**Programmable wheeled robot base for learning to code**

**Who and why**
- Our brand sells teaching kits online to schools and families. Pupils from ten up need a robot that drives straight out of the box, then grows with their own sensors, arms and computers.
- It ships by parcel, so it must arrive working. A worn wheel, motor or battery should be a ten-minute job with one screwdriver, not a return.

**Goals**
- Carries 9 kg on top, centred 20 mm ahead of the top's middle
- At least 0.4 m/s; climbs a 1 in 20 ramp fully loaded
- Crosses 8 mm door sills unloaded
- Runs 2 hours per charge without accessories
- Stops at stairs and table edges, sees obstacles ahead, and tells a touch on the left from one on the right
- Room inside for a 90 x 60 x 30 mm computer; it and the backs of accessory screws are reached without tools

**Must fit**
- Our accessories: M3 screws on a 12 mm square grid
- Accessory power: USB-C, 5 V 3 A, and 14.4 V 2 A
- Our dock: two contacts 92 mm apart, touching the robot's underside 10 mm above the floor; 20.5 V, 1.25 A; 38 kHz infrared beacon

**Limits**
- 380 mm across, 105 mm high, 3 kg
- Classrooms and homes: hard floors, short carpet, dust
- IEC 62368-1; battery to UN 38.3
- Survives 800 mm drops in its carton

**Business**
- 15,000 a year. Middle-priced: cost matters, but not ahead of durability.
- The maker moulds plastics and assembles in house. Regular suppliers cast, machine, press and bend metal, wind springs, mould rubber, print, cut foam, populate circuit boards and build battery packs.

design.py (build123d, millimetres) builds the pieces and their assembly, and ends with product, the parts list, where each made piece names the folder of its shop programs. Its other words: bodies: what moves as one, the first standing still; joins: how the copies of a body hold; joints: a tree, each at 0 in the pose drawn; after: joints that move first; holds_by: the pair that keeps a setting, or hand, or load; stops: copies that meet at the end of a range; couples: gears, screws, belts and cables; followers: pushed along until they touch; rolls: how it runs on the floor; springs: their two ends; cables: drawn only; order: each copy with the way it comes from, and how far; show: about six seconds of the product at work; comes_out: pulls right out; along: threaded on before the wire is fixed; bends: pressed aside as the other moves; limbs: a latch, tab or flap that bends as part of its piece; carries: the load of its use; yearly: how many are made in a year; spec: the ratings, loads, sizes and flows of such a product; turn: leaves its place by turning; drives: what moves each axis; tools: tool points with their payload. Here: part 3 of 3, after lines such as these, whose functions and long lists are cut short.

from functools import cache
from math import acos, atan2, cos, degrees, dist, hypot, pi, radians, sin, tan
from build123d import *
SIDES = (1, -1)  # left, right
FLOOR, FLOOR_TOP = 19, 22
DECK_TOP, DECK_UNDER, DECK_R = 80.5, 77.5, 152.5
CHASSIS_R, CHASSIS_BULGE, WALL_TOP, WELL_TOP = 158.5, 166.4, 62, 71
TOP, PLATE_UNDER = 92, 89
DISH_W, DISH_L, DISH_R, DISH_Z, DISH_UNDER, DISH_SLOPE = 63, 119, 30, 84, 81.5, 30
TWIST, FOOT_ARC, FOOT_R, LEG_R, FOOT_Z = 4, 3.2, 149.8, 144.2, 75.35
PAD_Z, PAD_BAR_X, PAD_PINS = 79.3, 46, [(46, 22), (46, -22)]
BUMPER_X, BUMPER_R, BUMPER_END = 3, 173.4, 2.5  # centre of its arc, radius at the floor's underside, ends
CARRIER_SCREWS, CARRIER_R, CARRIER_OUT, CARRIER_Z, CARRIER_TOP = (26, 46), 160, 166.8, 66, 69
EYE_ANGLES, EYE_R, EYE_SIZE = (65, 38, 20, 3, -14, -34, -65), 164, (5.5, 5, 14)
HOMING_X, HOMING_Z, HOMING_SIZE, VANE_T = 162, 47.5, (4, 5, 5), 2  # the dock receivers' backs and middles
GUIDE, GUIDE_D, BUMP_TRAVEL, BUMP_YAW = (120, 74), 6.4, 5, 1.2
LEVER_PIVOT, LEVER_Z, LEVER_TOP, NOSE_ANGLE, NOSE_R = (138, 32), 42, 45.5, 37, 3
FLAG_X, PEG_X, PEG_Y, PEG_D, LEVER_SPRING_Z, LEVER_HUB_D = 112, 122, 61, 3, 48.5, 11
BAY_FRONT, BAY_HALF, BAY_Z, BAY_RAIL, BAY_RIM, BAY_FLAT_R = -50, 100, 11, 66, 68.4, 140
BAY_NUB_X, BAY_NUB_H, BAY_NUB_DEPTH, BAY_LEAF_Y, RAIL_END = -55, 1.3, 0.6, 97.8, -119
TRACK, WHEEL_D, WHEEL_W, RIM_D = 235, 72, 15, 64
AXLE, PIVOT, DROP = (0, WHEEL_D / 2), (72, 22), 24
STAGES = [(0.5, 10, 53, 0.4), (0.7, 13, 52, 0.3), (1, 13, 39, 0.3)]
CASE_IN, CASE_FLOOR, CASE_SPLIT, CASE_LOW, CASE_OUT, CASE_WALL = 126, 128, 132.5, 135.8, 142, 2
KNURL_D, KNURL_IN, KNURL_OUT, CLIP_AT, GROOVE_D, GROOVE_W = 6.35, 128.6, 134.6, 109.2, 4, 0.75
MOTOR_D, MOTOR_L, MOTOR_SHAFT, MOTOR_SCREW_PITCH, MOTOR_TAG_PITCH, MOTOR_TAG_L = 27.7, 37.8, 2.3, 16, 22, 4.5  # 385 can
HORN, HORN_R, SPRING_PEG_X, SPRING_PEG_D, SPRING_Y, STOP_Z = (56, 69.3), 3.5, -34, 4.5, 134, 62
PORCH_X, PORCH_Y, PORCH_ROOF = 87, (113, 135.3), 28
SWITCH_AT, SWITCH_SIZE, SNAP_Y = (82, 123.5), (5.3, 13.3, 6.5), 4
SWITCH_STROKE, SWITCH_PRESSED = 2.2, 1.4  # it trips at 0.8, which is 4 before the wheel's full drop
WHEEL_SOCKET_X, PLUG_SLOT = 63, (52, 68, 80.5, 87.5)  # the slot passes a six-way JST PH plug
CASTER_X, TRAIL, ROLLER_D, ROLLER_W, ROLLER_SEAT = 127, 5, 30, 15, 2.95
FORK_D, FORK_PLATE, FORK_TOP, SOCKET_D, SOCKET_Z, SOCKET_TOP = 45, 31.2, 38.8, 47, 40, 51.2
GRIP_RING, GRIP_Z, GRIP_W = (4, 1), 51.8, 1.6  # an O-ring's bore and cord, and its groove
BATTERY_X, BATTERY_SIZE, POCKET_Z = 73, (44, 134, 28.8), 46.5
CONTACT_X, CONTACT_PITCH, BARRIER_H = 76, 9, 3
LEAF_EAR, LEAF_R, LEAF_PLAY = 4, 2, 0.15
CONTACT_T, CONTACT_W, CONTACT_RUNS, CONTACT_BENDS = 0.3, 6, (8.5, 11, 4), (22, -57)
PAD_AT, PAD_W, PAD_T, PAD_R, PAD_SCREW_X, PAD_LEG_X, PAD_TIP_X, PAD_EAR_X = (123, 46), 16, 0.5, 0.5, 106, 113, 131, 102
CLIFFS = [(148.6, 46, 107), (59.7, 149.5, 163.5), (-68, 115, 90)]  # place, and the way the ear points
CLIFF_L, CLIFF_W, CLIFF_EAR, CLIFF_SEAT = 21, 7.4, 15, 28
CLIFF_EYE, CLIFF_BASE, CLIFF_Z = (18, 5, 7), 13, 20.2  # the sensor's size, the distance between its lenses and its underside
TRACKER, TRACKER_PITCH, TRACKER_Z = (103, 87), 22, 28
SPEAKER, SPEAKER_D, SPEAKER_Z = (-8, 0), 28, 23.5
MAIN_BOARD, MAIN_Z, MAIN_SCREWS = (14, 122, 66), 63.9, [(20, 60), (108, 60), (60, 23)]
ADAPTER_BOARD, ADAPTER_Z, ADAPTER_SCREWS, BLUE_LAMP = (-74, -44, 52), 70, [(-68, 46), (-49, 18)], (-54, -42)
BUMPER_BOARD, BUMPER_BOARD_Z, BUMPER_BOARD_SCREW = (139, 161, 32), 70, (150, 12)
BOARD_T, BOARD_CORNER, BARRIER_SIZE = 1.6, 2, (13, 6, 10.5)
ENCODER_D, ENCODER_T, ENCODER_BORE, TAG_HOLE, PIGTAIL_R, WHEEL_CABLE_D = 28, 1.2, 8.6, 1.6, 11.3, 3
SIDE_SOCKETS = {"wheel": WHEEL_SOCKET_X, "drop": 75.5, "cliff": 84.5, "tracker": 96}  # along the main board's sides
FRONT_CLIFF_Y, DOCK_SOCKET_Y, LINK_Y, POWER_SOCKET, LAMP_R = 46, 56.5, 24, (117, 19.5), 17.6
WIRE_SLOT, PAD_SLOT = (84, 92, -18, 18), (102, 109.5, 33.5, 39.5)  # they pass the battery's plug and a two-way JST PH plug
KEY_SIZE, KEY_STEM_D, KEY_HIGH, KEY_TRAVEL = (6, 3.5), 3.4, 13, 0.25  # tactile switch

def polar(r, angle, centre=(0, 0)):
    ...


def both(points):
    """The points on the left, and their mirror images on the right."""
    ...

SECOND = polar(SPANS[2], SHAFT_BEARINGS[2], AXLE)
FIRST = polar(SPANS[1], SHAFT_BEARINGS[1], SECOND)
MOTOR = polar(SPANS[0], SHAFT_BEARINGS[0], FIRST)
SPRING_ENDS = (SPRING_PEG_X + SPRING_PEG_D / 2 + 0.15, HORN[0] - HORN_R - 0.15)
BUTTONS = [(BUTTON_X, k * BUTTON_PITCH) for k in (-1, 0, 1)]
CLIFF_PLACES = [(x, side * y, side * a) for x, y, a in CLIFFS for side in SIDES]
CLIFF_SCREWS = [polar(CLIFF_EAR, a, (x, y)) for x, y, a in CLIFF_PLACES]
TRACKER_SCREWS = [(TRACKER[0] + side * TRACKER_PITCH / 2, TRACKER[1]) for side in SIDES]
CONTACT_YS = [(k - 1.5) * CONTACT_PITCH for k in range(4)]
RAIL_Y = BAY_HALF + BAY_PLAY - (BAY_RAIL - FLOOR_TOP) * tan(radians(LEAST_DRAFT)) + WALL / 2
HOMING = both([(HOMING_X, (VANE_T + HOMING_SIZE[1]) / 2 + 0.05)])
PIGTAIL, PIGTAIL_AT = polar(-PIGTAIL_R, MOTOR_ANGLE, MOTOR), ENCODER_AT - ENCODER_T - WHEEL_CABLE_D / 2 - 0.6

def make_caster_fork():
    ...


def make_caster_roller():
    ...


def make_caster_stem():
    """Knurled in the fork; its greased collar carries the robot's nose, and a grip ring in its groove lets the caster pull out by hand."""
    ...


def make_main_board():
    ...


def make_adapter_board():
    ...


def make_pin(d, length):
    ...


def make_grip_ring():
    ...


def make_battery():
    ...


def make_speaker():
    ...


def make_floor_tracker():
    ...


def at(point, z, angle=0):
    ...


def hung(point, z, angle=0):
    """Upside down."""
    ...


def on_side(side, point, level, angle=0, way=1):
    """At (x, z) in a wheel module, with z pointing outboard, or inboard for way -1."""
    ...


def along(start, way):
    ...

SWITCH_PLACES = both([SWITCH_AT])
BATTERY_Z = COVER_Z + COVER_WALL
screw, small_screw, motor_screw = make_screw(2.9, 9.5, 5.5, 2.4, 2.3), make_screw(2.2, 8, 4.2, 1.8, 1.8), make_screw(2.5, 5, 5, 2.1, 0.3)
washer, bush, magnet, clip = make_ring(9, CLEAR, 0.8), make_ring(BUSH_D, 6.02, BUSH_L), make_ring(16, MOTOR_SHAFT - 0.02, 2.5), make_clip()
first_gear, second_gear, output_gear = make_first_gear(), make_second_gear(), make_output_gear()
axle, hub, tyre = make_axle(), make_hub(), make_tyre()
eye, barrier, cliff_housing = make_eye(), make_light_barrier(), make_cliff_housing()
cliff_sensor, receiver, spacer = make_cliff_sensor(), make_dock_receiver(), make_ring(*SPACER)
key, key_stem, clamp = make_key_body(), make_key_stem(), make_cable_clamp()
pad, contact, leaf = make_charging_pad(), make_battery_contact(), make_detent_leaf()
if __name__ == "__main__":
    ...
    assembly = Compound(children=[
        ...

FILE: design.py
        *[on_side(s, AXLE, 0) * output_gear for s in SIDES],  # Output gear
        *[on_side(s, AXLE, 0) * axle for s in SIDES],  # Axle
        *[on_side(s, AXLE, 0) * hub for s in SIDES],  # Hub
        *[on_side(s, AXLE, 0) * tyre for s in SIDES],  # Tyre
        *[on_side(s, AXLE, CLIP_AT + 0.02) * clip for s in SIDES],  # Wheel clip
        at((CASTER_X, 0), 0) * make_caster_fork(),  # Caster fork-1
        at((CASTER_X, 0), 0) * make_caster_stem(),  # Caster stem-1
        at((CASTER_X, 0), GRIP_Z) * make_grip_ring(),  # Grip ring-1
        along((CASTER_X - TRAIL, 0, ROLLER_D / 2), (0, 1, 0)) * make_caster_roller(),  # Caster roller-1
        along((CASTER_X - TRAIL, -10, ROLLER_D / 2), (0, 1, 0)) * make_pin(3, 20),  # Roller pin-1
        at((BATTERY_X, 0), BATTERY_Z) * make_battery(),  # Battery-1
        *[hung((CONTACT_X, y), POCKET_Z, 180) * contact for y in CONTACT_YS],  # Battery contact
        *[hung((CONTACT_X, y), POCKET_Z - CONTACT_T) * small_screw for y in CONTACT_YS],  # Contact screw
        *[at(p, FLOOR) * pad for p in both([(PAD_SCREW_X, PAD_AT[1])])],  # Charging pad
        *[hung(p, FLOOR - PAD_T) * small_screw for p in both([(PAD_SCREW_X, PAD_AT[1])])],  # Pad screw
        *[at((x, y), 0, a) * cliff_housing for x, y, a in CLIFF_PLACES],  # Cliff housing
        *[at((x, y), CLIFF_Z, a) * cliff_sensor for x, y, a in CLIFF_PLACES],  # Cliff sensor
        *[at(p, CLIFF_SEAT + 1.5) * small_screw for p in CLIFF_SCREWS],  # Cliff screw
        at(TRACKER, TRACKER_Z) * make_floor_tracker(),  # Floor tracker-1
        *[at(p, TRACKER_Z + 1.5) * small_screw for p in TRACKER_SCREWS],  # Tracker screw
        at(SPEAKER, SPEAKER_Z) * make_speaker(),  # Speaker-1
        at((0, 0), MAIN_Z) * make_main_board(),  # Main board-1
        *[at(p, MAIN_Z) * barrier for p in both([(FLAG_X, LEVER_PIVOT[1])])],  # Light barrier
        *[at(p, MAIN_Z + BOARD_T) * key for p in BUTTONS],  # Button switch
        *[at(p, MAIN_Z + BOARD_T + 1) * key_stem for p in BUTTONS],  # Button switch stem
        *[at(p, MAIN_Z + BOARD_T) * screw for p in both(MAIN_SCREWS)],  # Board screw
        hung((0, 0), ADAPTER_Z + BOARD_T) * make_adapter_board(),  # Adapter board-1
        *[hung(p, ADAPTER_Z) * small_screw for p in both(ADAPTER_SCREWS)],  # Adapter screw
    ])


# ---------------------------------------------------------------- product

UP, DOWN = [0, 0, 1], [0, 0, -1]
HANDS = [("left", 1, 1), ("right", -1, 2)]  # name, side, number of its copies
KEYS = list(enumerate(BUTTONS, 1))
PAYLOAD_AT = [20, 0, TOP]
BUTTON_SWING = 2.7  # 0.8 of free travel, then the switch's own


def copies(name, count, first=1, step=1):
    return [f"{name}-{first + step * k}" for k in range(count)]


def put(names, way=None, travel=30):
    return {"put": [names] if isinstance(names, str) else names, **({"from": way, "travel": travel} if way else {})}


def group(name, *steps):
    return {"group": name, "steps": list(steps)}


def spot(side, point, level):
    return [point[0], side * level, point[1]]


def hinge(name, on, point, axis, **more):
    return {"name": name, "type": "hinge", "on": on, "moves": name, "at": point, "axis": axis, **more}


def module_bodies(hand, n):
    cases = [f"{hand.title()} {half} case-1" for half in ("inner", "outer")]
    own = lambda *names: [f"{name}-{n}" for name in names]
    return {
        f"{hand} arm": cases + own("First pin", "Second pin", "Motor", "Encoder spacer", "Encoder board", "Cable clamp") + copies("Bush", 2, n, 2) + copies("Case screw", 4, n, 2) + copies("Motor screw", 2, n, 2),
        f"{hand} wheel": own("Axle", "Output gear", "Hub", "Tyre", "Wheel clip"),
        f"{hand} second gear": own("Second gear"),
        f"{hand} first gear": own("First gear"),
        f"{hand} rotor": own("Motor rotor", "Pinion", "Encoder magnet"),
        f"{hand} plunger": own("Drop switch plunger"),
        f"{hand} lever": [f"{hand.title()} bump lever-1"],
    }


def module_joins(hand, n):
    inner, outer, housing = (f"{hand.title()} {name}-1" for name in ("inner case", "outer case", "wheel housing"))
    pressed = [(f"Bush-{n}", inner), (f"Bush-{n + 2}", outer), (f"First pin-{n}", inner), (f"Second pin-{n}", inner), (f"Pivot pin-{n}", housing)]
    pairs = [("Pinion", "Motor rotor"), ("Encoder magnet", "Motor rotor"), ("Output gear", "Axle"), ("Hub", "Axle"), ("Tyre", "Hub")]
    return [[a, b, "press"] for a, b in pressed] + [[f"{a}-{n}", f"{b}-{n}", "press"] for a, b in pairs] + [[f"Drop switch-{n}", housing, "snap"], [f"Encoder board-{n}", f"Motor-{n}", "solder"], [f"Cable clamp-{n}", f"Encoder board-{n}", "glue"], [f"Light barrier-{n}", "Main board-1", "solder"]]


def module_joints(hand, side, n):
    arm, y = f"{hand} arm", [0, 1, 0]
    return [
        hinge(arm, "base", spot(side, PIVOT, 122), [0, -1, 0], range=[0, DROP], lifted=True),
        hinge(f"{hand} wheel", arm, spot(side, AXLE, TRACK / 2), y),
        hinge(f"{hand} second gear", arm, spot(side, SECOND, CASE_SPLIT), y),
        hinge(f"{hand} first gear", arm, spot(side, FIRST, CASE_SPLIT), y),
        hinge(f"{hand} rotor", arm, spot(side, MOTOR, CASE_IN), y),
        {"name": f"{hand} plunger", "type": "slide", "on": "base", "moves": f"{hand} plunger", "at": [*SWITCH_PLACES[n - 1], PORCH_ROOF], "axis": UP, "range": [0, SWITCH_STROKE]},
        hinge(f"{hand} lever", "base", [LEVER_PIVOT[0], side * LEVER_PIVOT[1], LEVER_Z + 2], [0, 0, side], range=[0, 4.5]),
    ]


def module_couples(hand, n):
    shafts = [("rotor", "Pinion"), ("first gear", "First gear"), ("second gear", "Second gear"), ("wheel", "Output gear")]
    return [{"follows": f"{hand} {shafts[k][0]}", "drive": f"{hand} {shafts[k + 1][0]}", "ratio": -STAGES[k][2] / STAGES[k][1], "between": [f"{shafts[k][1]}-{n}", f"{shafts[k + 1][1]}-{n}"]} for k in (2, 1, 0)]


def module_order(hand, side, n):
    out, inward, Hand = [0, side, 0], [0, -side, 0], hand.title()
    arm = group(
        f"{hand} drive",
        put(f"{Hand} inner case-1"),
        put([f"Bush-{n}", f"First pin-{n}", f"Second pin-{n}"], out),
        put([f"Motor-{n}", f"Motor rotor-{n}"], inward),
        put(copies("Motor screw", 2, n, 2), out),
        put(f"Pinion-{n}", out),
        put(f"Encoder spacer-{n}", inward),
        put(f"Encoder board-{n}", inward),
        put([f"Encoder magnet-{n}", f"Cable clamp-{n}"], inward),
        put(f"First gear-{n}", out),
        group(f"{hand} axle", put(f"Axle-{n}"), put(f"Output gear-{n}", out)),
        put(f"@{hand} axle", out, 45),
        put(f"Second gear-{n}", out),
        group(f"{hand} lid", put(f"{Hand} outer case-1"), put(f"Bush-{n + 2}", inward)),
        put(f"@{hand} lid", out),
        put(copies("Case screw", 4, n, 2), out),
        group(f"{hand} tyre", put(f"Hub-{n}"), put(f"Tyre-{n}", out)),
        put(f"@{hand} tyre", inward, 60),
        put(f"Wheel clip-{n}", [-1, 0, 0], 45),
    )
    return group(
        f"{hand} module",
        put(f"{Hand} wheel housing-1"),
        {"put": [f"Wheel spring-{n}"], "path": [[4, 0, 0], [0, 0, -70]]},
        arm,
        put(f"@{hand} drive", DOWN, 80),
        put(f"Pivot pin-{n}", out, 50),
        put([f"Drop switch-{n}", f"Drop switch plunger-{n}"], UP, 60),
    )


def moulded(material, finish):
    return {"material": material, "finish": finish}


BLACK, CHARCOAL = "#232323 plastic", "#2d2c2a plastic"
MADE = {
    "Chassis": moulded("PC-ABS V0", BLACK),
    "Deck": moulded("PC-ABS V0", "#2c2c2c plastic"),
    "Bottom cover": moulded("PC-ABS V0", BLACK),
    "Light guide": moulded("PC", "clear"),
    "Faceplate": moulded("PC", "#646361 plastic"),  # smoked, so that the lamp and the posts show through
    "Badge": moulded("ABS", "#2a2a2d plastic"),
    "Button pad": moulded("PC", "#8b8c8e plastic"),
    "Light ring": moulded("PC", "#bfe2ff plastic"),  # milky white, lit from below
    "Bay tray": moulded("ABS", BLACK),
    "Bay face": moulded("ABS", "#2c2c2c plastic"),
    "Bumper shell": moulded("ABS", CHARCOAL),
    "Bumper window": moulded("acrylic", "#272628 plastic"),  # a black grade that passes infrared
    "Bumper strip": moulded("ABS", CHARCOAL),
    "Sensor carrier": moulded("ABS", BLACK),
    "Turret lens": moulded("PC", "clear"),
    "Turret cap": moulded("PC", "#3b3b3d plastic"),
    **{f"{hand} bump lever": moulded("acetal (POM)", "white plastic") for hand in ("Left", "Right")},
    **{f"{hand} wheel housing": moulded("PC-ABS V0", BLACK) for hand in ("Left", "Right")},
    **{f"{hand} {half} case": moulded("PA6-GF30", "#3a3c40 plastic") for hand in ("Left", "Right") for half in ("inner", "outer")},
    "First gear": moulded("acetal (POM)", "white plastic"),
    "Second gear": moulded("PA6", "#e8e2c8 plastic"),
    "Output gear": moulded("acetal (POM)", "white plastic"),
    "Hub": moulded("PA6-GF30", BLACK),
    "Tyre": moulded("rubber NR", "#3a3a3a rubber"),
    "Caster fork": moulded("acetal (POM)", BLACK),
    "Caster roller": moulded("PA6", "#e8e2c8 plastic"),
    "Cliff housing": moulded("ABS", BLACK),
    "Pinion": {"material": "brass C360", "finish": "brass"},
    "Axle": {"material": "stainless steel 303", "finish": "stainless steel"},
    "Caster stem": {"material": "cold-heading steel C10C", "finish": "zinc steel"},
    "Wheel spring": {"material": "spring steel", "finish": "steel"},
    "Lever spring": {"material": "spring steel", "finish": "steel"},
    "Charging pad": {"material": "brass C260", "finish": "nickel"},
    "Battery contact": {"material": "phosphor bronze", "finish": "nickel", "flexible": True},
    "Detent leaf": {"material": "stainless spring steel 301", "finish": "stainless steel", "flexible": True},
    **{f"{name} board": {"material": "FR4", "finish": "green"} for name in ("Main", "Adapter", "Bumper", "Encoder")},
}
MOTOR_NAME, SWITCH_NAME, EYE_NAME = "DC motor 385, 12 V 8 W, 9000 rpm, double shaft", "long-stroke microswitch 13.3 x 5.3 x 6.5, 24 V 0.1 A", "infrared reflective sensor pair 940 nm, 3.3 V"
KEY_NAME = "tactile switch 6 x 6 x 13, 2.6 N, 24 V 50 mA"
BOUGHT = {
    **{f"{use} screw": {"bought": "TAPPING 2.9x9.5"} for use in ("Deck", "Cover", "Lever", "Module", "Board")},
    **{f"{use} screw": {"bought": "TAPPING 2.2x8"} for use in ("Leaf", "Bumper board", "Carrier", "Strip", "Case", "Contact", "Pad", "Cliff", "Tracker", "Adapter")},
    "Motor screw": {"bought": "ISO7045 M2.5x5"},  # set with thread-locker
    "Lever washer": {"bought": "large washer ISO 7093, 3.2 x 9 x 0.8", "material": "steel", "finish": "zinc steel", "grams": 0.35},
    "Encoder spacer": {"bought": "nylon spacer washer 8.2 x 14 x 2", "material": "PA6", "finish": "white plastic", "grams": 0.2},
    "Grip ring": {"bought": "ORING 4x1"},  # a catch, not a seal
    "Pivot pin": {"bought": "steel pin 4 x 35 with one end knurled", "material": "steel", "finish": "zinc steel", "grams": 3.4},
    "First pin": {"bought": "ISO2338 2x14"},
    "Second pin": {"bought": "ISO2338 4x18"},
    "Roller pin": {"bought": "steel pin 3 x 20 with one end knurled", "material": "steel", "finish": "zinc steel", "grams": 1.1},
    "Wheel clip": {"bought": "DIN6799 4"},
    "Bush": {"bought": "oil-filled sintered bronze bush 6 x 9 x 6", "material": "bronze", "finish": "bronze", "grams": 1.4},
    "Motor": {"bought": MOTOR_NAME, "material": "steel", "finish": "zinc steel", "grams": 70, "threads": [{"male": False, "d": 2.5, "pitch": 0.45, "from": [side * MOTOR_SCREW_PITCH / 2, 0, 0], "to": [side * MOTOR_SCREW_PITCH / 2, 0, -4]} for side in SIDES]},
    "Motor rotor": {"bought": MOTOR_NAME, "material": "steel", "finish": "steel", "grams": 1.7},
    "Encoder magnet": {"bought": "four-pole rubber-bonded ferrite encoder magnet 16 x 2.5", "material": "ferrite", "finish": "dark grey plastic", "grams": 2},
    "Drop switch": {"bought": SWITCH_NAME, "material": "PBT", "finish": "black plastic", "grams": 0.6},
    "Drop switch plunger": {"bought": SWITCH_NAME, "material": "acetal (POM)", "finish": "red plastic", "grams": 0.05},
    "Cable clamp": {"bought": "nylon cable saddle for 3 mm", "material": "PA6", "finish": "white plastic", "grams": 0.05},
    "Button switch": {"bought": KEY_NAME, "material": "PA6", "finish": "black plastic", "grams": 0.25},
    "Button switch stem": {"bought": KEY_NAME, "material": "PA6", "finish": "black plastic", "grams": 0.12},
    "Obstacle sensor": {"bought": EYE_NAME, "material": "epoxy", "finish": "black plastic", "grams": 0.6},
    "Cliff sensor": {"bought": "infrared reflective sensor 940 nm with crossed beams, focus 21 mm, 3.3 V", "material": "epoxy", "finish": "black plastic", "grams": 0.8},
    "Dock receiver": {"bought": "infrared receiver 38 kHz, 3.3 V", "material": "epoxy", "finish": "black plastic", "grams": 0.3},
    "Light barrier": {"bought": "slotted optical sensor ITR9608, 5 mm gap", "material": "PC", "finish": "black plastic", "grams": 0.7},
    "Floor tracker": {"bought": "optical flow sensor module with lens, 3.3 V", "material": "FR4", "finish": "black plastic", "grams": 4},
    "Speaker": {"bought": "speaker 28 mm, 8 ohm 1 W", "material": "steel", "finish": "black plastic", "grams": 7},
    "Battery": {"bought": "lithium-ion battery pack 14.4 V 1800 mAh 26 Wh with protection board, thermistor and key groove", "material": "ABS", "finish": "black plastic", "grams": 250},
}


def led_round(body, corners, radius):
    """Points and directions along a line that is rounded at each corner."""
    corners = [Vector(*c) for c in corners]
    ways = [(b - a).normalized() for a, b in zip(corners, corners[1:])]
    points = [(corners[0], ways[0])]
    for corner, before, after in zip(corners[1:], ways, ways[1:]):
        back = radius * tan(radians(before.get_angle(after)) / 2)
        points += [(corner - before * back, before), (corner + after * back, after)]
    return [[body, [round(v, 2) for v in place], [round(v, 3) for v in way]] for place, way in points + [(corners[-1], ways[-1])]]


def cable(d, colour, corners, side=1, body="base", bend=3.5):
    return {"d": d, "finish": f"{colour} plastic", "through": led_round(body, [(x, side * y, z) for x, y, z in corners], bend * d)}


REAR_EDGE, FRONT_EDGE, SIDE_EDGE = MAIN_BOARD
SIGNAL_Z, POWER_Z = MAIN_Z + BOARD_T + 2, MAIN_Z + BOARD_T + 2.5  # the middles of the sockets


def wheel_cable(hand, side):
    """Two 24 AWG motor wires, 1.15 across, and four 28 AWG encoder wires, 0.8 across, twisted to one bundle.
    A loop under the encoder gives the arm its slack, and a coil of 100 on the housing lets the module come out to be unplugged."""
    (x, z), y, socket = PIGTAIL, PIGTAIL_AT, WHEEL_SOCKET_X
    coil = [(socket, y), (28, 75), (28, 100), (socket, 100), (socket, SIDE_EDGE)]
    loop = cable(WHEEL_CABLE_D, "black", [(x, y, z), (x, y, 27), (socket, y, 27), *[(*p, POWER_Z) for p in coil]], side, bend=3.2)
    points = loop["through"]
    return {**loop, "through": [[f"{hand} arm", *point[1:]] for point in points[:3]] + points[5:]}

def drop_lead(side, k, colour):
    """Its spare length lies in a coil over the wheel cable's."""
    (x, y), socket, high, step = SWITCH_AT, SIDE_SOCKETS["drop"], POWER_Z + 5, 1.2 * k
    pin = (x, y - 5 * k, PORCH_ROOF + SWITCH_SIZE[2] + 2.8)
    coil = [(x + step, pin[1]), (x + step, 98 - step), (34 + step, 98 - step), (34 + step, 86 + step), (socket - 0.6 + step, 86 + step), (socket - 0.6 + step, 79)]
    return cable(1, colour, [pin, *[(*p, high) for p in coil], (coil[-1][0], 71, SIGNAL_Z), (coil[-1][0], SIDE_EDGE, SIGNAL_Z)], side)


def side_cables(side):
    cliff = SIDE_SOCKETS["cliff"]
    (front, flank, rear), eye_top, over = [place[:2] for place in CLIFFS], CLIFF_Z + CLIFF_EYE[2], WELL_TOP + 1.2
    pad, under = (PAD_SCREW_X, PAD_SLOT[3] - 1.2), MAIN_Z - 6
    dock = [(*pad, FLOOR - PAD_T), (*pad, 42), (PAD_SCREW_X + 2, 50, under), (118, DOCK_SOCKET_Y, under), (131, DOCK_SOCKET_Y, under), (131, DOCK_SOCKET_Y, POWER_Z), (FRONT_EDGE, DOCK_SOCKET_Y, POWER_Z)]
    return [
        *[drop_lead(side, k, colour) for k, colour in enumerate(("yellow", "black"))],
        cable(2, "grey", [(*flank, eye_top), (*flank, 40), (80, 141, 40), (88, 133, 43), (89, 104, SIGNAL_Z), (cliff, 84, SIGNAL_Z), (cliff, SIDE_EDGE, SIGNAL_Z)], side),
        cable(2, "grey", [(*front, eye_top), (*front, 51), (130, FRONT_CLIFF_Y, 51), (130, FRONT_CLIFF_Y, SIGNAL_Z), (FRONT_EDGE, FRONT_CLIFF_Y, SIGNAL_Z)], side),
        # From the rear sensor up behind the wheel's well, and forward along the top of its inner wall
        cable(2, "grey", [(*rear, eye_top), (rear[0], 121, over), (-45, 121, over), (-45, RAIL_Y, over), (5, RAIL_Y, over), (5, 72, SIGNAL_Z), (5, 46, SIGNAL_Z), (REAR_EDGE, 46, SIGNAL_Z)], side),
        cable(1.3, "red" if side > 0 else "black", dock, side),
    ]


def battery_wire(y, colour):
    """Through the pocket's roof, forward under the main board, and round its edge into the socket on top."""
    low, under, x, pin = POCKET_Z - CONTACT_T - 0.8, MAIN_Z - 7.2, sum(WIRE_SLOT[:2]) / 2, POWER_SOCKET[1] + 3 * y / CONTACT_PITCH
    loop = [(114, pin, under), (FRONT_EDGE + 9, pin, under), (FRONT_EDGE + 9, pin, POWER_Z), (POWER_SOCKET[0], pin, POWER_Z)]
    return cable(1.6, colour, [(CONTACT_X + LEAF_EAR - 1, y, low), (x, y, low), (x, y, under), *loop], bend=3.2)


def eye_lead(angle):
    """From the back of a bumper sensor, along the inside of the carrier and up into the nearer end of the bumper board."""
    a, centre, low, high = abs(angle), (BUMPER_X, 0), CARRIER_Z - 6, BUMPER_BOARD_Z + BOARD_T + 2
    x, end = sum(BUMPER_BOARD[:2]) / 2, BUMPER_BOARD[2]
    inside = lambda b: (*polar(CARRIER_R - 5.8, b, centre), low)
    start = [(*polar(EYE_R - EYE_SIZE[0] / 2, a, centre), low), inside(a)]
    if a > 60:  # the outermost leave downward, to pass the wheel housings
        under = CARRIER_Z - EYE_SIZE[2]
        start = [(*polar(EYE_R, b, centre), z) for b, z in ((a, under), (a, under - 8), (55, under - 6))] + [inside(48)]
    run = [inside(b) for b in (42, 32, 22) if b < a - 5]
    rise_to = [(x, end + 8, high)] if a > 18 else [(x, end + 20, low), (x, end + 20, high)]
    return cable(2, "white", [*start, *run, *rise_to, (x, end, high)], 1 if angle > 0 else -1, "bumper", 3.3)


def homing_lead(side):
    """From the back of a dock receiver to the right end of the bumper board; the two run side by side."""
    y, x, end, high = side * (HOMING[0][1] + 1), sum(BUMPER_BOARD[:2]) / 2 - (side + 1), -BUMPER_BOARD[2], BUMPER_BOARD_Z + BOARD_T + 2
    return cable(1.5, "white", [(HOMING_X, y, HOMING_Z), (x + 4, y, HOMING_Z), (x + 4, -20, HOMING_Z + 7), (x, end - 14, HOMING_Z + 7), (x, end - 14, high), (x, end, high)], body="bumper")


def ribbon_core(y):
    """One core of the flat cable to the bumper, arched to take up its travel."""
    low, high = MAIN_Z + BOARD_T + 1.2, BUMPER_BOARD_Z + BOARD_T + 1.2
    points = [("base", FRONT_EDGE, low, [1, 0, 0]), ("base", FRONT_EDGE + 4, low + 4, [0, 0, 1]), ("base", FRONT_EDGE + 8, low + 8, [1, 0, 0]), ("bumper", BUMPER_BOARD[0], high, [1, 0, 0])]
    return {"d": 0.8, "finish": "white plastic", "through": [[body, [x, y, z], way] for body, x, z, way in points]}


# Rails. Battery: 14.4 V, 7 A fuse, from the pack through four contacts and wires to the main board. Three switches stand between it and all loads;
# with these open the pack gives about 0.1 mA.
# Logic: 5 V, 3 A by a step-down converter, and 3.3 V, 0.8 A from that. The middle button or the dock starts it; the controller holds it on, and lets go for storage.
# Drives: 14.4 V, 4 A, switched by a latch that the middle button or a dropped wheel clears without the controller, which must then arm it anew.
# Payload: 14.4 V behind a 4 A resettable fuse and a switch that the controller opens at a low pack, through three contacts a pole (6 A) to the adapter board.
# That gives 14.4 V, 2 A, and USB-C 5 V, 3 A, which is dead until a sink is plugged in.
# Dock: 20.5 V, 1.25 A, from the two pads to the logic and to the charger, which has a 3 hour timer and a stop line. The controller reads the pads' voltage.
# Each motor has a DRV8871 bridge limited to 2 A and a 0.75 A resettable fuse on its encoder board; the controller reads each bridge's current and the pack's.
# A motor's two leads and the encoder's four share the wheel cable, and the controller counts the pulses.
# Drop switches and cliff sensors have their own cables to the main board's multiplexer, which also reads the light barriers and the buttons.
# The floor tracker is on SPI, the speaker on the amplifier.
# Obstacle sensors and dock receivers reach the bumper board by their leads, and that reaches the main board by a flat cable.
# All the main board's sockets are on top, and are plugged once it is screwed down.
CABLES = [
    *[wheel_cable(hand, side) for hand, side, _ in HANDS],
    *[lead for side in SIDES for lead in side_cables(side)],
    *[battery_wire(y, colour) for y, colour in zip(CONTACT_YS, ("black", "yellow", "white", "red"))],
    *[eye_lead(a) for a in EYE_ANGLES],
    *[homing_lead(side) for side in SIDES],
    cable(2.4, "grey", [(*TRACKER, TRACKER_Z + 4.5), (*TRACKER, 42), (SIDE_SOCKETS["tracker"], TRACKER[1], 52), (SIDE_SOCKETS["tracker"], TRACKER[1], SIGNAL_Z), (SIDE_SOCKETS["tracker"], SIDE_EDGE, SIGNAL_Z)]),
    *[cable(1, colour, [(SPEAKER[0] + 10, 3, SPEAKER_Z + 3.1), (SPEAKER[0] + 10, 0.6, SIGNAL_Z), (REAR_EDGE, 0.6, SIGNAL_Z)], side) for side, colour in zip(SIDES, ("red", "black"))],
    # The adapter's link has 110 to spare, so that the deck lifts clear before it is unplugged
    cable(4.5, "black", [(REAR_EDGE, LINK_Y, POWER_Z), (-1, LINK_Y, POWER_Z), (-1, 80, POWER_Z), (-29.5, 80, POWER_Z), (-29.5, 0, ADAPTER_Z - 2.5), (ADAPTER_BOARD[1], 0, ADAPTER_Z - 2.5)], bend=3.1),
    *[ribbon_core(k - 5.5) for k in range(12)],
]

product = {
    "name": "Round educational robot base",
    "yearly": 15000,
    "pieces": {**{name: {"folder": name.lower().replace(" ", "_"), **entry} for name, entry in MADE.items()}, **BOUGHT},
    "bodies": {
        "base": ["Chassis-1"],
        "faceplate": ["Faceplate-1", "Badge-1", "Button pad-1", "Light ring-1"],
        "bay": ["Bay tray-1", "Bay face-1"],
        "bumper": ["Bumper shell-1", "Bumper window-1", "Bumper strip-1", "Sensor carrier-1", "Turret lens-1", "Turret cap-1", "Bumper board-1"]
        + copies("Obstacle sensor", 7) + copies("Dock receiver", 2) + copies("Bumper board screw", 2) + copies("Carrier screw", 4) + copies("Strip screw", 8),
        "caster": ["Caster fork-1", "Caster stem-1", "Grip ring-1", "Roller pin-1"],
        "roller": ["Caster roller-1"],
        **{f"key {n}": [f"Button switch stem-{n}"] for n, _ in KEYS},
        **{name: members for hand, _, n in HANDS for name, members in module_bodies(hand, n).items()},
    },
    "joins": [
        ["Badge-1", "Faceplate-1", "glue"],
        ["Button pad-1", "Faceplate-1", "weld"],
        ["Light ring-1", "Faceplate-1", "weld"],
        ["Light guide-1", "Deck-1", "glue"],
        ["Bay face-1", "Bay tray-1", "weld"],
        ["Bumper window-1", "Bumper shell-1", "glue"],
        ["Turret lens-1", "Bumper shell-1", "glue"],
        ["Turret cap-1", "Turret lens-1", "glue"],
        ["Speaker-1", "Chassis-1", "glue"],
        *[[f"Button switch-{n}", "Main board-1", "solder"] for n, _ in KEYS],
        ["Caster stem-1", "Caster fork-1", "press"],
        ["Roller pin-1", "Caster fork-1", "press"],
        *[[name, "Sensor carrier-1", "glue"] for name in copies("Obstacle sensor", 7) + copies("Dock receiver", 2)],
        *[[f"Cliff sensor-{n}", f"Cliff housing-{n}", "glue"] for n in range(1, 7)],
        *[join for hand, _, n in HANDS for join in module_joins(hand, n)],
    ],
    "joints": [
        *[joint for hand in HANDS for joint in module_joints(*hand)],
        *[{"name": f"key {n}", "type": "slide", "on": "base", "moves": f"key {n}", "at": [*place, MAIN_Z + 3], "axis": DOWN, "range": [0, KEY_TRAVEL]} for n, place in KEYS],
        # The caster also pulls out downward, past its grip ring
        hinge("caster", "base", [CASTER_X, 0, SOCKET_Z], UP),
        hinge("roller", "caster", [CASTER_X - TRAIL, 0, ROLLER_D / 2], [0, 1, 0]),
        {"name": "bumper", "type": "turn-slide", "on": "base", "moves": "bumper", "at": [GUIDE[0], 0, CARRIER_Z + 1], "axis": [-1, 0, 0], "about": UP, "range": {"slide": [0, BUMP_TRAVEL], "turn": [-BUMP_YAW, BUMP_YAW]}, "after": {"bumper.slide": BUMP_TRAVEL / 2}},
        # At the end of its twist the faceplate lifts off
        hinge("faceplate", "base", [0, 0, DECK_TOP], UP, range=[0, TWIST], holds_by=["Detent leaf-1", "Faceplate-1"]),
        {"name": "bay", "type": "slide", "on": "base", "moves": "bay", "at": [BAY_FRONT, 0, BAY_RAIL], "axis": [-1, 0, 0], "range": [0, BAY_FRONT - RAIL_END - 5], "comes_out": True, "holds_by": ["Detent leaf-3", "Bay tray-1"]},
    ],
    "stops": [
        *[{"joint": f"{hand} arm", "at": end, "between": [f"{hand.title()} inner case-1", f"{hand.title()} wheel housing-1"]} for hand, _, _ in HANDS for end in (0, DROP)],
        *[{"joint": "faceplate", "at": end, "between": ["Faceplate-1", "Deck-1"]} for end in (0, TWIST)],
        {"joint": "bumper.slide", "at": 0, "between": ["Sensor carrier-1", "Chassis-1"]},
        {"joint": "bumper.slide", "at": BUMP_TRAVEL, "between": ["Bumper shell-1", "Chassis-1"]},
        *[{"joint": "bumper.turn", "at": end, "between": ["Bumper strip-1", "Chassis-1"]} for end in (-BUMP_YAW, BUMP_YAW)],
    ],
    "couples": [couple for hand, _, n in HANDS for couple in module_couples(hand, n)],
    "followers": [
        *[{"joint": f"{hand} lever", "between": [f"{hand.title()} bump lever-1", "Bumper shell-1"], "toward": -1} for hand, _, _ in HANDS],
        *[{"joint": f"{hand} plunger", "between": [f"Drop switch plunger-{n}", f"{hand.title()} inner case-1"], "toward": -1} for hand, _, n in HANDS],
        *[{"joint": f"key {n}", "between": [f"Button switch stem-{n}", f"button {n}"], "toward": -1} for n, _ in KEYS],
    ],
    "limbs": [{"name": f"button {n}", "of": "Button pad-1", "box": [[PAD_BAR_X + 2.6, y - 17, PAD_Z - 1], [x + 17, y + 17, DISH_Z + 1]], "at": [PAD_BAR_X + 2.6, y, PAD_Z + 0.55], "axis": [0, 1, 0], "range": [0, BUTTON_SWING]} for n, (x, y) in KEYS],
    "bends": [[leaf, "Faceplate-1"] for leaf in copies("Detent leaf", 2)] + [[leaf, "Bay tray-1"] for leaf in copies("Detent leaf", 2, 3)],
    "springs": [
        *[{"copy": f"Wheel spring-{n}", "from": ["base", [SPRING_ENDS[0], side * SPRING_Y, HORN[1]]], "to": [f"{hand} arm", [SPRING_ENDS[1], side * SPRING_Y, HORN[1]]]} for hand, side, n in HANDS],
        *[{"copy": f"Lever spring-{n}", "from": ["base", [PEG_X, side * (PEG_Y - PEG_D / 2), LEVER_SPRING_Z]], "to": [f"{hand} lever", [PEG_X, side * (LEVER_PIVOT[1] + PEG_D / 2), LEVER_SPRING_Z]]} for hand, side, n in HANDS],
    ],
    # 7 mN m rated and 21 mN m at the 2 A limit, times 63.6 at 78 %; 122 rpm is 0.46 m/s
    "drives": [{"joint": f"{hand} wheel", "by": [f"Motor-{n}", f"Motor rotor-{n}"], "rated": 0.35, "peak": 1.0, "speed": 732, "brake": False} for hand, _, n in HANDS],
    "rolls": {"along": [1, 0, 0], "wheels": [["left wheel", "Tyre-1"], ["right wheel", "Tyre-2"], ["roller", "Caster roller-1"]]},
    "tools": [{"on": "Faceplate-1", "at": PAYLOAD_AT, "payload_kg": 9}],
    "carries": [{"on": ["Faceplate-1"], "newtons": 88, "at": PAYLOAD_AT}],
    "cables": CABLES,
    "order": [
        put("Chassis-1"),
        put(copies("Cliff housing", 6) + ["Floor tracker-1", "Speaker-1"], UP, 60),
        put(copies("Cliff sensor", 6), UP, 60),
        put(copies("Cliff screw", 6) + copies("Tracker screw", 2), UP, 60),
        put(copies("Charging pad", 2) + copies("Battery contact", 4), DOWN, 45),
        put(copies("Pad screw", 2) + copies("Contact screw", 4), DOWN, 50),
        put(["Left bump lever-1", "Right bump lever-1"], UP, 35),
        put(copies("Lever washer", 2) + copies("Lever spring", 2), UP),
        put(copies("Lever screw", 2), UP, 35),
        group("main board", put("Main board-1"), put(copies("Light barrier", 2), DOWN, 15), put(copies("Button switch", 3) + copies("Button switch stem", 3), UP, 15)),
        put("@main board", UP),
        put(copies("Board screw", 6), UP),
        *[step for hand in HANDS for step in (module_order(*hand), put(f"@{hand[0]} module", DOWN, 85))],
        put(copies("Module screw", 6), DOWN),
        group(
            "bumper",
            put("Bumper shell-1"),
            put("Bumper window-1", [1, 0, 0], 140),
            put("Turret lens-1", UP),
            put("Turret cap-1", UP),
            group("sensors", put("Sensor carrier-1"), put(copies("Obstacle sensor", 7), DOWN), put(copies("Dock receiver", 2), DOWN), put("Bumper board-1", UP), put(copies("Bumper board screw", 2), UP)),
            {"put": ["@sensors"], "path": [[0, 0, -6], [-180, 0, 0]]},
            put(copies("Carrier screw", 4), DOWN, 60),
        ),
        put("@bumper", UP, 70),
        put("Bumper strip-1", DOWN),
        put(copies("Strip screw", 8), DOWN),
        group(
            "deck",
            put("Deck-1"),
            put(["Light guide-1", "Adapter board-1", *copies("Detent leaf", 2, 3)], DOWN, 65),
            put(copies("Adapter screw", 4) + copies("Leaf screw", 2, 3), DOWN, 65),
            put(copies("Detent leaf", 2), UP),
            put(copies("Leaf screw", 2), UP),
        ),
        put("@deck", UP, 80),
        put(copies("Deck screw", 8), UP, 35),
        put("Battery-1", DOWN, 50),
        put("Bottom cover-1", DOWN),
        put(copies("Cover screw", 5), DOWN),
        group("caster", put("Caster fork-1"), put("Caster stem-1", UP), put("Grip ring-1", UP), put("Caster roller-1", DOWN), put("Roller pin-1", [0, 1, 0], 35)),
        put("@caster", DOWN, 55),
        group("bay", put("Bay tray-1"), put("Bay face-1", [-1, 0, 0], 80)),
        put("@bay", [-1, 0, 0], 165),
        group("faceplate", put("Faceplate-1"), put("Badge-1", UP), put("Light ring-1", DOWN), put("Button pad-1", DOWN)),
        {**put("@faceplate", UP), "turn": {"at": [0, 0, DECK_TOP], "axis": UP, "angle": TWIST}},
    ],
    "show": [
        {"move": {"bay": 55}, "seconds": 0.7},
        {"move": {"bay": 0}, "seconds": 0.7},
        {"light": True, "move": {"button 2": BUTTON_SWING}, "seconds": 0.2},
        {"move": {"button 2": 0}, "seconds": 0.2},
        {"move": {"roll": 300}, "seconds": 1.4},
        {"move": {"bumper.slide": BUMP_TRAVEL}, "seconds": 0.3},
        {"move": {"bumper.slide": 0, "caster": 180}, "seconds": 0.4},
        {"move": {"roll": 0}, "seconds": 1.4},
        {"move": {"caster": 0}, "seconds": 0.5},
    ],
    "spec": {"size": [341, 339, TOP], "grams": 2700, "volts": 14.4, "watts": 10, "run_hours": 2},
}
